**Kick-off: 96-well full-skirted PCR plate for 100 µL reactions**

Diagnostic and research labs run real-time PCR all day and use a new plate for every run. We want our own plate. It is a cheap throwaway product, so cost decides between solutions that work. Plan for 2,000,000 a year.

**Samples**
- Reactions up to 100 µL, with at least 4 mm free above the liquid; at least 200 µL to the brim.
- Free of nucleases and DNA. Resists water, buffers and ethanol.
- Fluorescence is read from above: strong signal, little light from neighbouring wells.

**Format**
- Footprint 127.76 x 85.48 mm, ±0.25 mm, to ANSI/SLAS 1.
- 8 rows of 12 wells at 9 mm; A1 is 14.38 mm from the left edge and 11.24 mm from the rear, to ANSI/SLAS 4.
- At most 18 mm tall and 25 g empty.
- Users must see at a glance which way round it lies.

**Cycler**
- The block has conical holes, 17° included. The skirt goes down round it and must leave 111 x 75 mm clear.
- The hot lid presses with up to 300 N.
- A temperature step should cross the side wall of a well within 1 s.

**Closing**
- Film up to 0.1 mm thick, or, for storage, cap strips with plugs 5.5 to 5.6 mm in diameter and up to 3 mm long.

**Handling**
- Spun with full reactions at 2,250 x g in a flat carrier.
- Some robots squeeze the long sides with 26 N. Others hook in at the front and both ends with paired fingers 3.5 mm wide, 54 mm apart, reaching 5 mm down from the top.
- Open or film-sealed plates stack ten high. No well may enter or touch the one below.
- Storage at -80 °C; autoclaved empty at 121 °C for 20 minutes.

The designer's answer:

## What the brief fixes, and what it loads

The footprint, well grid, cone angle and plug size are given. I choose the well's depth and wall, the frame, the stacking and the way the plate survives a centrifuge.

Two loads matter:

- **Lid:** 300 N / 96 = 3.1 N on each well.
- **Spin:** a 22 g plate with 9.6 g of liquid at 2,250 x g weighs 0.0316 x 9.81 x 2,250 = 700 N.

The spin load governs.

## One material or two

| Choice | Option taken | Option dropped, and why |
|---|---|---|
| Build | One polypropylene moulding | Polycarbonate frame with polypropylene wells: stiffer, but it needs two materials moulded together, and at the same walls it weighs over 26 g |
| Colour | White | Clear lets light through to the next well; black absorbs signal |
| Spin support | Wells stand on their tips | A deck that carries the load alone: far too thick |
| Sealing face | A raised rim round each mouth | A flat deck: about nine times the area, so a ninth of the pressure |
| Stacking | Ribs that land on the deck below | The flange's ledge as the stop: upper wells would enter lower ones |
| Gates | Eight at the foot | One at an end: a flow path of over 110 mm |

Medical polypropylene resists the liquids and the autoclave, and flows into thin walls.

## A well that is thin where heat crosses

The outside is a 17° cone all the way up to the deck, so it bears on the block by its flank. The wall is 0.25 mm. With a diffusivity of about 0.1 mm²/s, a step takes 0.25² / 0.1 = 0.6 s. A 0.4 mm wall would take 1.6 s.

The chamfer round the floor is only 0.15 mm, which keeps the wall there within 0.28 mm: 0.28² / 0.1 = 0.78 s. A 0.4 mm chamfer would make it up to 0.43 mm thick and take 1.8 s. The small one leaves the melt a tighter way into the floor and the tip a thinner corner to stand on, to be proved in the spin test.

The inside follows the cone to a shoulder of 5.36 mm, then becomes a nearly parallel neck that opens to 5.45 mm just under the rounded lip. The neck wall therefore grows from 0.25 mm to about 0.67 mm under the deck. This feeds melt into the cone and gives the caps something stiff to grip.

A depth of 14.4 mm holds 230 µL. A neck 2 mm shorter would hold about 184 µL and miss the target. 100 µL stands 8.7 mm deep, 5.7 mm below the rim.

## Rims that seal and take the lid

Each rim is 7.5 mm across and stands 0.5 mm above the deck. After the R0.3 edges, a flat land 0.4 mm wide remains. Its area is about 8.2 mm², so the lid presses it with 3.1 / 8.2 = 0.4 MPa. The inner radius also leads a cap in.

The force runs down the neck into the cone. Even if a cone bore only near its tip, the ring there is 2.2 mm² and carries 1.4 MPa.

## Surviving a flat centrifuge carrier

Treat the deck as a strip 1.2 mm thick spanning 78 mm between the long walls. The load is 700 / (122.5 x 80.5) = 0.071 MPa, and the bending stress is 0.071 x 78² / 8 / (1.2² / 6) = 225 MPa. Polypropylene yields near 30 MPa. Support from the end walls lowers the figure, but not enough.

So I let the deck sag. The tips hang 1.45 mm above the foot, and the inner wells come to stand on the carrier. A flat tip, 2.4 mm across its face, puts the force close to the cone's wall; a round one would push on the middle of a 0.25 mm floor. If only the inner 60 wells touch, each takes about 12 N. Allowing 15 N for unevenness, the ring above the tip carries 15 / 2.2 = 7 MPa.

## Height, from the stack upwards

Without a stop, the deck below would rise 3.5 mm into the flange and the upper tips would hang 2.55 mm inside open wells. Twelve ribs inside the skirt prevent this. Their feet are notched 0.8 mm, so they stand on the deck below while the remaining lugs pass its rounded edge and centre it, with about 0.3 mm of play a side.

The height then adds up:

- 0.8 mm notch + 0.5 mm rim + 0.15 mm gap = 1.45 mm under the tip
- 1.45 + 0.25 mm floor + 14.4 mm depth = 16.1 mm

## Frame, grip and the cut corner

Deck, skirt and flange are all 1.2 mm thick, which keeps shrinkage even. At 1.5 mm the frame, about 16 cm³, would add 3.6 g and take the plate past 25 g.

The ribs are the narrowest place inside, and leave 117.5 x 75.5 mm for the block.

Six windows admit the robot fingers, two in the front and two in each end. They are 4.5 mm wide at the deck, 3.9 mm at the bottom and 6 mm high. Because they open upward, the mould needs no slides. A 4.2 mm cut at the front left corner of deck and skirt marks well H1. The flange stays whole, so a nest always meets a full outline. It is 4.7 mm high.

## Filling 96 thin cones in one shot

At two million a year this is injection moulding in a hardened hot-runner tool with a straight pull.

| Piece or region | Material | Formed by | What that asks of the shape |
|---|---|---|---|
| Plate, whole | PP medical, white | Injection moulding, parted at the foot | 1° draft on the frame, 0.5° on the ribs; cavity cut about 1.6% large |
| Wells | same | 96 polished pins in the moving half, 96 holes in the fixed half | A flat tip, formed by a vent pin that lets air out |
| Windows | same | One half's steel shutting on the other's | 3° on the shutting faces |
| Gate pads | same | Eight valve gates in the fixed half | A 2.4 mm pad with a dimple 0.1 mm deep, so the gate's mark stays off the standing face |

The gates feed the long-wall lugs, four a side at 36 mm. No well is more than about 40 mm from a gate in plan. Gating under the deck would shorten this, but would put hot nozzles between the cone cavities, where four neighbours leave about 6 mm of steel.

A stripper plate pushes on the deck between the rims and clears the plate off the pins.

## From press to bag

Nothing is bought in and nothing is assembled. The plate is moulded without release agent in a clean room, stripped, cooled flat, leak-tested at every well, stacked in tens and bagged.

## Check against the brief

Two changes named below, for the block's clearance and the spin, are still missing from the model that follows. Both hold up its release.

| Target | Verdict |
|---|---|
| 100 µL with 4 mm free; 200 µL to the brim | Met: 5.7 mm; 230 µL |
| Purity | To be tested by batch |
| Water, buffers, ethanol | Met by the material |
| Fluorescence | To be tested |
| Footprint ±0.25 mm | Nominal size met; to be tested, as 0.2% of shrinkage is already 0.26 mm in length |
| Well grid | Met in nominal size: A1 at (127.76 - 11 x 9) / 2 = 14.38 mm and (85.48 - 7 x 9) / 2 = 11.24 mm; to be measured on moulded plates |
| 18 mm, 25 g | Met: 16.1 mm; 24.2 cm³ x 0.905 = 22 g |
| Which way round | Met: cut corner |
| 17° holes; 111 x 75 mm clear | Met at rest: 117.5 x 75.5 mm, only 0.25 mm a side to spare in width; likely missed, and still to be tested, in a robot's grip, whose estimated 1.3 mm exceeds the 0.5 mm spare in all. The long walls must be stiffer, within the 25 g, and their ribs shallower, to sizes worked out together, as shallow ribs have less deck to stand on. They must leave the room at the foot too, which may swing in further than the skirt does at the jaws |
| Heat within 1 s | Met on the whole wetted flank: 0.6 s, and at most 0.78 s at the floor's chamfer; missed in the thicker neck, which lies above the liquid. Does the buyer need 1 s in the dry neck too? |
| Lid, 300 N | About 1.4 MPa along the cone's wall; to be tested hot, when the taper also squeezes the wall |
| Film and caps | Land 0.4 mm; plugs are 0.05 to 0.2 mm oversize in the neck; sealing to be tested |
| 2,250 x g | Missed until the corners are rounded, then to be tested; the sharp corners of ribs and windows may reach an estimated 25 to 28 MPa, close to yield, and a plate that cracks there can spill samples and unbalance the rotor. Those corners must be rounded, to a radius worked out before the spin test that still lets the robot's fingers in and, on the ribs, leaves the block its room |
| 26 N grip | To be tested; estimated to give about 1.3 mm |
| Robot fingers | Met: about 4.0 mm wide at 5 mm down, 0.25 mm a side to spare |
| Stacking | Nominal gap 0.15 mm, or 0.05 mm over the thickest film; to be tested for flatness |
| -80 °C and autoclave | To be tested; polypropylene is brittle when frozen and may warp when hot |
| Cost | Not costed; material, cycle time and the tool's share per plate must be worked out before release |

Weak spots I accept:

- In the centrifuge, the lugs may bed into the carrier.
- A 5.6 mm plug may need about 40 N a cap, so strips go on one cap at a time.
- Plates closed with caps do not stack on the ribs, and the lugs fit only this deck.
- The flange matches none of the standard flange heights, so stackers must be set to it.

design.py (build123d, millimetres) builds the pieces and their assembly, and ends with product, the parts list, where each made piece names the folder of its shop programs. Its other words: bodies: what moves as one, the first standing still; order: each copy with the way it comes from, and how far; yearly: how many are made in a year; spec: the ratings, loads, sizes and flows of such a product.

FILE: design.py
"""96-well full-skirted PCR plate, 100 µL: one white polypropylene moulding."""
from math import cos, radians, tan

from build123d import *


# Frame
BASE_L, BASE_W, BASE_R = 127.76, 85.48, 4  # footprint to ANSI/SLAS 1
FLANGE_H = 4.7
DECK_L, DECK_W, DECK_Z = 122.5, 80.5, 15.6
SKIRT_R = 1.8
INSIDE_R = 2.5  # the skirt's inside corners, which keep its walls from spreading in a centrifuge
CORNER_CUT = 4.2  # marks well H1
WALL, DRAFT = 1.2, 1
DECK_EDGE_R, FLANGE_EDGE_R, ROOT_R = 0.7, 0.5, 0.3
CEILING_Z = DECK_Z - WALL
STEP_Z = FLANGE_H - WALL  # underside of the flange's ledge

# Windows for a robot's fingers: two in the front wall, two in each end
WINDOW_W, WINDOW_H, WINDOW_DEPTH, WINDOW_PITCH = 4.5, 6, 1.5, 54
WINDOW_DRAFT = 3  # the mould's halves shut on each other here

# Wells: the centred grid puts A1 at 14.38 and 11.24 from the edges, to ANSI/SLAS 4
COLUMNS, ROWS, PITCH = 12, 8, 9
RIM_D, RIM_H, RIM_DRAFT = 7.5, 0.5, 5  # the rim's flat takes the sealing film
RIM_R = 0.3  # both edges of the rim; the inner one leads a cap in
NECK_D = 5.46  # bore for 0.2 mL cap strips, which grips a plug from the lip down
SHOULDER_D = 5.36  # where neck and cone meet
WELL_DEPTH = 14.4  # 100 µL stands 8.7 deep and the brim holds 230 µL
CONE_ANGLE, WELL_WALL = 17, 0.25  # included angle of a 0.2 mL cycler block; one wall for cone and floor
TIP_D, TIP_CHAMFER, FLOOR_CHAMFER = 2.9, 0.25, 0.15  # a flat tip stands on a centrifuge's carrier right under the cone's wall; a larger floor chamfer would slow the heat
WELL_ROOT = 0.25  # eases the melt from the deck into the neck
HEIGHT = DECK_Z + RIM_H
TIP_Z = HEIGHT - WELL_DEPTH - WELL_WALL

# Stacking: the ribs stand on the deck below, and lugs at their feet reach past its rounded edge
RIB_T, RIB_DEPTH, RIB_DRAFT = 0.8, 1.3, 0.5
LONG_RIBS, END_RIBS, RIB_PITCH = 4, 2, 36  # on each wall
FILM_ROOM = 0.15  # between the tips and the rims of the plate below, for a seal up to 0.1 thick
STACK_PLAY = 0.3  # a side
SEAT_Z = TIP_Z - RIM_H - FILM_ROOM

# Gates: each lug of the long walls is a round pad, with a dimple that keeps the gate's mark off the standing face
PAD_D, PAD_INSET, DIMPLE_D, DIMPLE_DEPTH = 2.4, 1.1, 1.6, 0.1
GATES = GridLocations(RIB_PITCH, BASE_W - 2 * PAD_INSET, LONG_RIBS, 2).locations

# Handling
GRIP = [0, -DECK_W / 2, (FLANGE_H + DECK_Z) / 2]  # middle of the front wall
WELL_A1 = [-(COLUMNS - 1) * PITCH / 2, (ROWS - 1) * PITCH / 2, HEIGHT]
FILM_END = [WELL_A1[0] - PITCH, 0, HEIGHT]
ALL_RIMS = [0, 0, HEIGHT]  # middle of the 96 rims, which share the lid's force
GRAMS = 22
WEIGHT = GRAMS / 100  # N, empty


def flange(inset, top, edge_r):
    """The foot as a drafted solid, inset from the footprint."""
    with BuildPart() as block:
        with BuildSketch():
            RectangleRounded(BASE_L - 2 * inset, BASE_W - 2 * inset, BASE_R - inset)
        extrude(amount=top, taper=DRAFT)
        fillet(block.edges().group_by(Axis.Z)[-1], edge_r)
    return block.part


def skirt(inset, top, corner_r, edge_r):
    """Skirt and deck as a drafted solid, inset from the deck's outline, with the cut corner at front left."""
    with BuildPart() as block:
        with BuildSketch() as plan:
            Rectangle(DECK_L, DECK_W)
            chamfer(plan.vertices().sort_by_distance((-DECK_L, -DECK_W))[0], CORNER_CUT)
            offset(amount=-inset)
            fillet(plan.vertices(), corner_r)
        extrude(amount=top, dir=(0, 0, 1))
        draft(block.faces().filter_by(Plane.XY, reverse=True), Plane.XY.offset(DECK_Z), DRAFT)
        fillet(block.edges().group_by(Axis.Z)[-1], edge_r)
    return block.part


def underside():
    """The room under the deck: the inside of the flange and of the skirt."""
    return flange(WALL, STEP_Z, ROOT_R) + skirt(WALL, CEILING_Z, INSIDE_R, ROOT_R)


def blade(width, y0, y1, top, bottom, angle):
    """A block from y0 to y1 that narrows downward by its draft."""
    root = Plane.XY.offset(top)
    with BuildPart() as block:
        with BuildSketch(root), Locations((0, (y0 + y1) / 2)):
            Rectangle(width, y1 - y0)
        extrude(amount=bottom - top)
        draft(block.faces().filter_by(Plane.XY, reverse=True), root, -angle)
    return block.part


def windows():
    """Six notches down through the deck's edge, deep enough to open the skirt."""
    with BuildPart() as notches:
        for turn, deck_edge in ((180, DECK_W / 2), (90, DECK_L / 2), (-90, DECK_L / 2)):
            with Locations(Rot(Z=turn)), GridLocations(WINDOW_PITCH, 0, 2, 1):
                add(blade(WINDOW_W, deck_edge - WINDOW_DEPTH, deck_edge + WALL, DECK_Z, DECK_Z - WINDOW_H, WINDOW_DRAFT))
    return notches.part


def ribs():
    """Ribs and gate pads inside skirt and flange, notched at the foot for the deck of the plate below."""
    with BuildPart() as blades:
        for turn, deck_edge, base_edge, count in ((0, DECK_W / 2, BASE_W / 2, LONG_RIBS), (90, DECK_L / 2, BASE_L / 2, END_RIBS)):
            with PolarLocations(0, 2, turn), GridLocations(RIB_PITCH, 0, count, 1):
                add(blade(RIB_T, deck_edge - WALL - RIB_DEPTH, base_edge, CEILING_Z, 0, RIB_DRAFT))
        with Locations(GATES):
            Cone(PAD_D / 2, PAD_D / 2 + STEP_Z * tan(radians(DRAFT)), STEP_Z, align=(Align.CENTER, Align.CENTER, Align.MIN))
        with BuildSketch():
            Rectangle(DECK_L + 2 * STACK_PLAY, DECK_W + 2 * STACK_PLAY)
        extrude(amount=SEAT_Z, taper=DRAFT, mode=Mode.SUBTRACT)
    return blades.part


def dimples():
    """A shallow recess round each gate."""
    with BuildPart() as discs:
        with BuildSketch(), Locations(GATES):
            Circle(DIMPLE_D / 2)
        extrude(amount=DIMPLE_DEPTH)
    return discs.part


def well():
    """One well with its rim: rounded lip, neck, thin cone and flat tip."""
    lean = radians(CONE_ANGLE / 2)
    tip = Vector(TIP_D / 2, TIP_Z)
    root = Vector(tip.X + (CEILING_Z - TIP_Z) * tan(lean), CEILING_Z)
    floor = tip + WELL_WALL * Vector(tan(lean) - 1 / cos(lean), 1)
    shoulder = Vector(SHOULDER_D / 2, floor.Y + (SHOULDER_D / 2 - floor.X) / tan(lean))
    with BuildPart() as tube:
        with BuildSketch(Plane.XZ) as section:
            with BuildLine():
                Polyline((0, TIP_Z), tip, root, (RIM_D / 2, CEILING_Z), (RIM_D / 2, DECK_Z), (RIM_D / 2 - RIM_H * tan(radians(RIM_DRAFT)), HEIGHT),
                         (NECK_D / 2, HEIGHT), shoulder, floor, (0, floor.Y), close=True)
            make_face()
            fillet(section.vertices().group_by(Axis.Y)[-1], RIM_R)
            chamfer(section.vertices().sort_by_distance(tip)[0], TIP_CHAMFER)
            chamfer(section.vertices().sort_by_distance(floor)[0], FLOOR_CHAMFER)
            chamfer(section.vertices().sort_by_distance(root)[0], WELL_ROOT)
        revolve(axis=Axis.Z)
    return tube.part


def make_plate():
    with BuildPart() as plate:
        # Flange, skirt and deck, hollowed from below between the ribs
        add(flange(0, FLANGE_H, FLANGE_EDGE_R))
        add(skirt(0, DECK_Z, SKIRT_R, DECK_EDGE_R))
        ledge = plate.faces().filter_by(Plane.XY).sort_by(Axis.Z)[1]
        fillet(ledge.inner_wires()[0].edges(), ROOT_R)
        add(underside() - ribs(), mode=Mode.SUBTRACT)
        add(windows(), mode=Mode.SUBTRACT)
        add(dimples(), mode=Mode.SUBTRACT)
        # Wells
        with Locations((0, 0, DECK_Z)), GridLocations(PITCH, PITCH, COLUMNS, ROWS):
            Hole(NECK_D / 2 + RIM_R, WALL)
        with GridLocations(PITCH, PITCH, COLUMNS, ROWS):
            add(well())
    return plate.part


def act(name, mate, grip, at, hold, by, curve, source="usual values, not measured"):
    """A step of routine work against other ware; the curve is travel in mm against force in N."""
    return {"act": name, "mate": mate, "from": curve[0][0], "to": curve[-1][0], "grip": grip, "at": at,
            "hold": hold, "by": by, "curve": curve, "source": source}


if __name__ == "__main__":
    plate = make_plate()
    assembly = Compound(children=[
        Location((0, 0, 0)) * plate,  # Plate-1
    ])

product = {
    "name": "96-well full-skirted PCR plate, 100 µL",
    "yearly": 2000000,
    "pieces": {"Plate": {"folder": "plate", "material": "PP medical", "finish": "white plastic"}},
    "bodies": {"plate": ["Plate-1"]},
    "order": [{"put": ["Plate-1"]}],
    "spec": {
        "size": [BASE_L, BASE_W, HEIGHT],
        "grams": GRAMS,
        "mates": [["Plate-1", "SBS plate"], ["Plate-1", "wells 96"], ["Plate-1", "pitch 9"]],  # SBS: the footprint, not the heights
        "wetted": ["Plate-1"],
        "meets": ["water", "ethanol", "autoclave"],
        "range_c": [-80, 121],
        "rcf": 2250,  # in a flat plate carrier, on which the inner wells then stand
        "loads": [{"on": "Plate-1", "newtons": 26, "way": [0, 1, 0], "at": GRIP}],  # a robot's jaw, on the skirt above the flange
        "acts": [
            act("lift", "bench", "Plate-1", GRIP, "bench", ["weight"], [[0, 0], [0.5, WEIGHT], [20, WEIGHT]], "worked"),
            act("plate grip", "gripper", "Plate-1", GRIP, "bench", ["skirt and deck bending"], [[0, 0], [0.25, 5], [1.3, 26]], "worked"),
            act("plate in nest", "SBS nest", "Plate-1", GRIP, "nest", ["flange rubbing on the nest's spring"], [[0, -WEIGHT], [2, 1], [4, 1], [FLANGE_H, 3]]),
            act("press film on", "sealing film", "film applicator", FILM_END, "Plate-1", ["adhesive"], [[0, 0], [5, 15], [115, 15], [120, 0]]),
            act("seat in cycler block", "96-well cycler block", "Plate-1", GRIP, "cycler", ["cones seating in the block"], [[0, -WEIGHT], [8.8, -WEIGHT], [9, 3]]),
            act("heated lid clamp", "cycler lid", "cycler lid", ALL_RIMS, "cycler", ["rims and cones squeezed between lid and block"], [[0, 0], [0.01, 50], [0.05, 300]], "worked"),
            act("lift from cycler block", "96-well cycler block", "Plate-1", GRIP, "cycler", ["cones sticking in the block", "weight"], [[0, 0], [0.3, 5], [1, 0.3], [16, 0.3]]),
            act("seal peel", "sealing film", "film tab", FILM_END, "Plate-1", ["adhesive"], [[0, 0], [5, 15], [15, 10], [110, 10], [120, 0]]),
            # Once the film is off, caps close the wells for storage
            act("strip cap", "0.2 mL cap strip", "cap strip", WELL_A1, "Plate-1", ["a 5.6 plug stretching the neck"], [[0, 0], [RIM_R, 8], [2.9, 30], [3, 40]], "worked"),
            act("strip cap off", "0.2 mL cap strip", "cap strip", WELL_A1, "Plate-1", ["a 5.6 plug rubbing in the neck"], [[0, 0], [0.1, 30], [2.7, 2], [3, 0]], "worked"),
        ],
    },
}
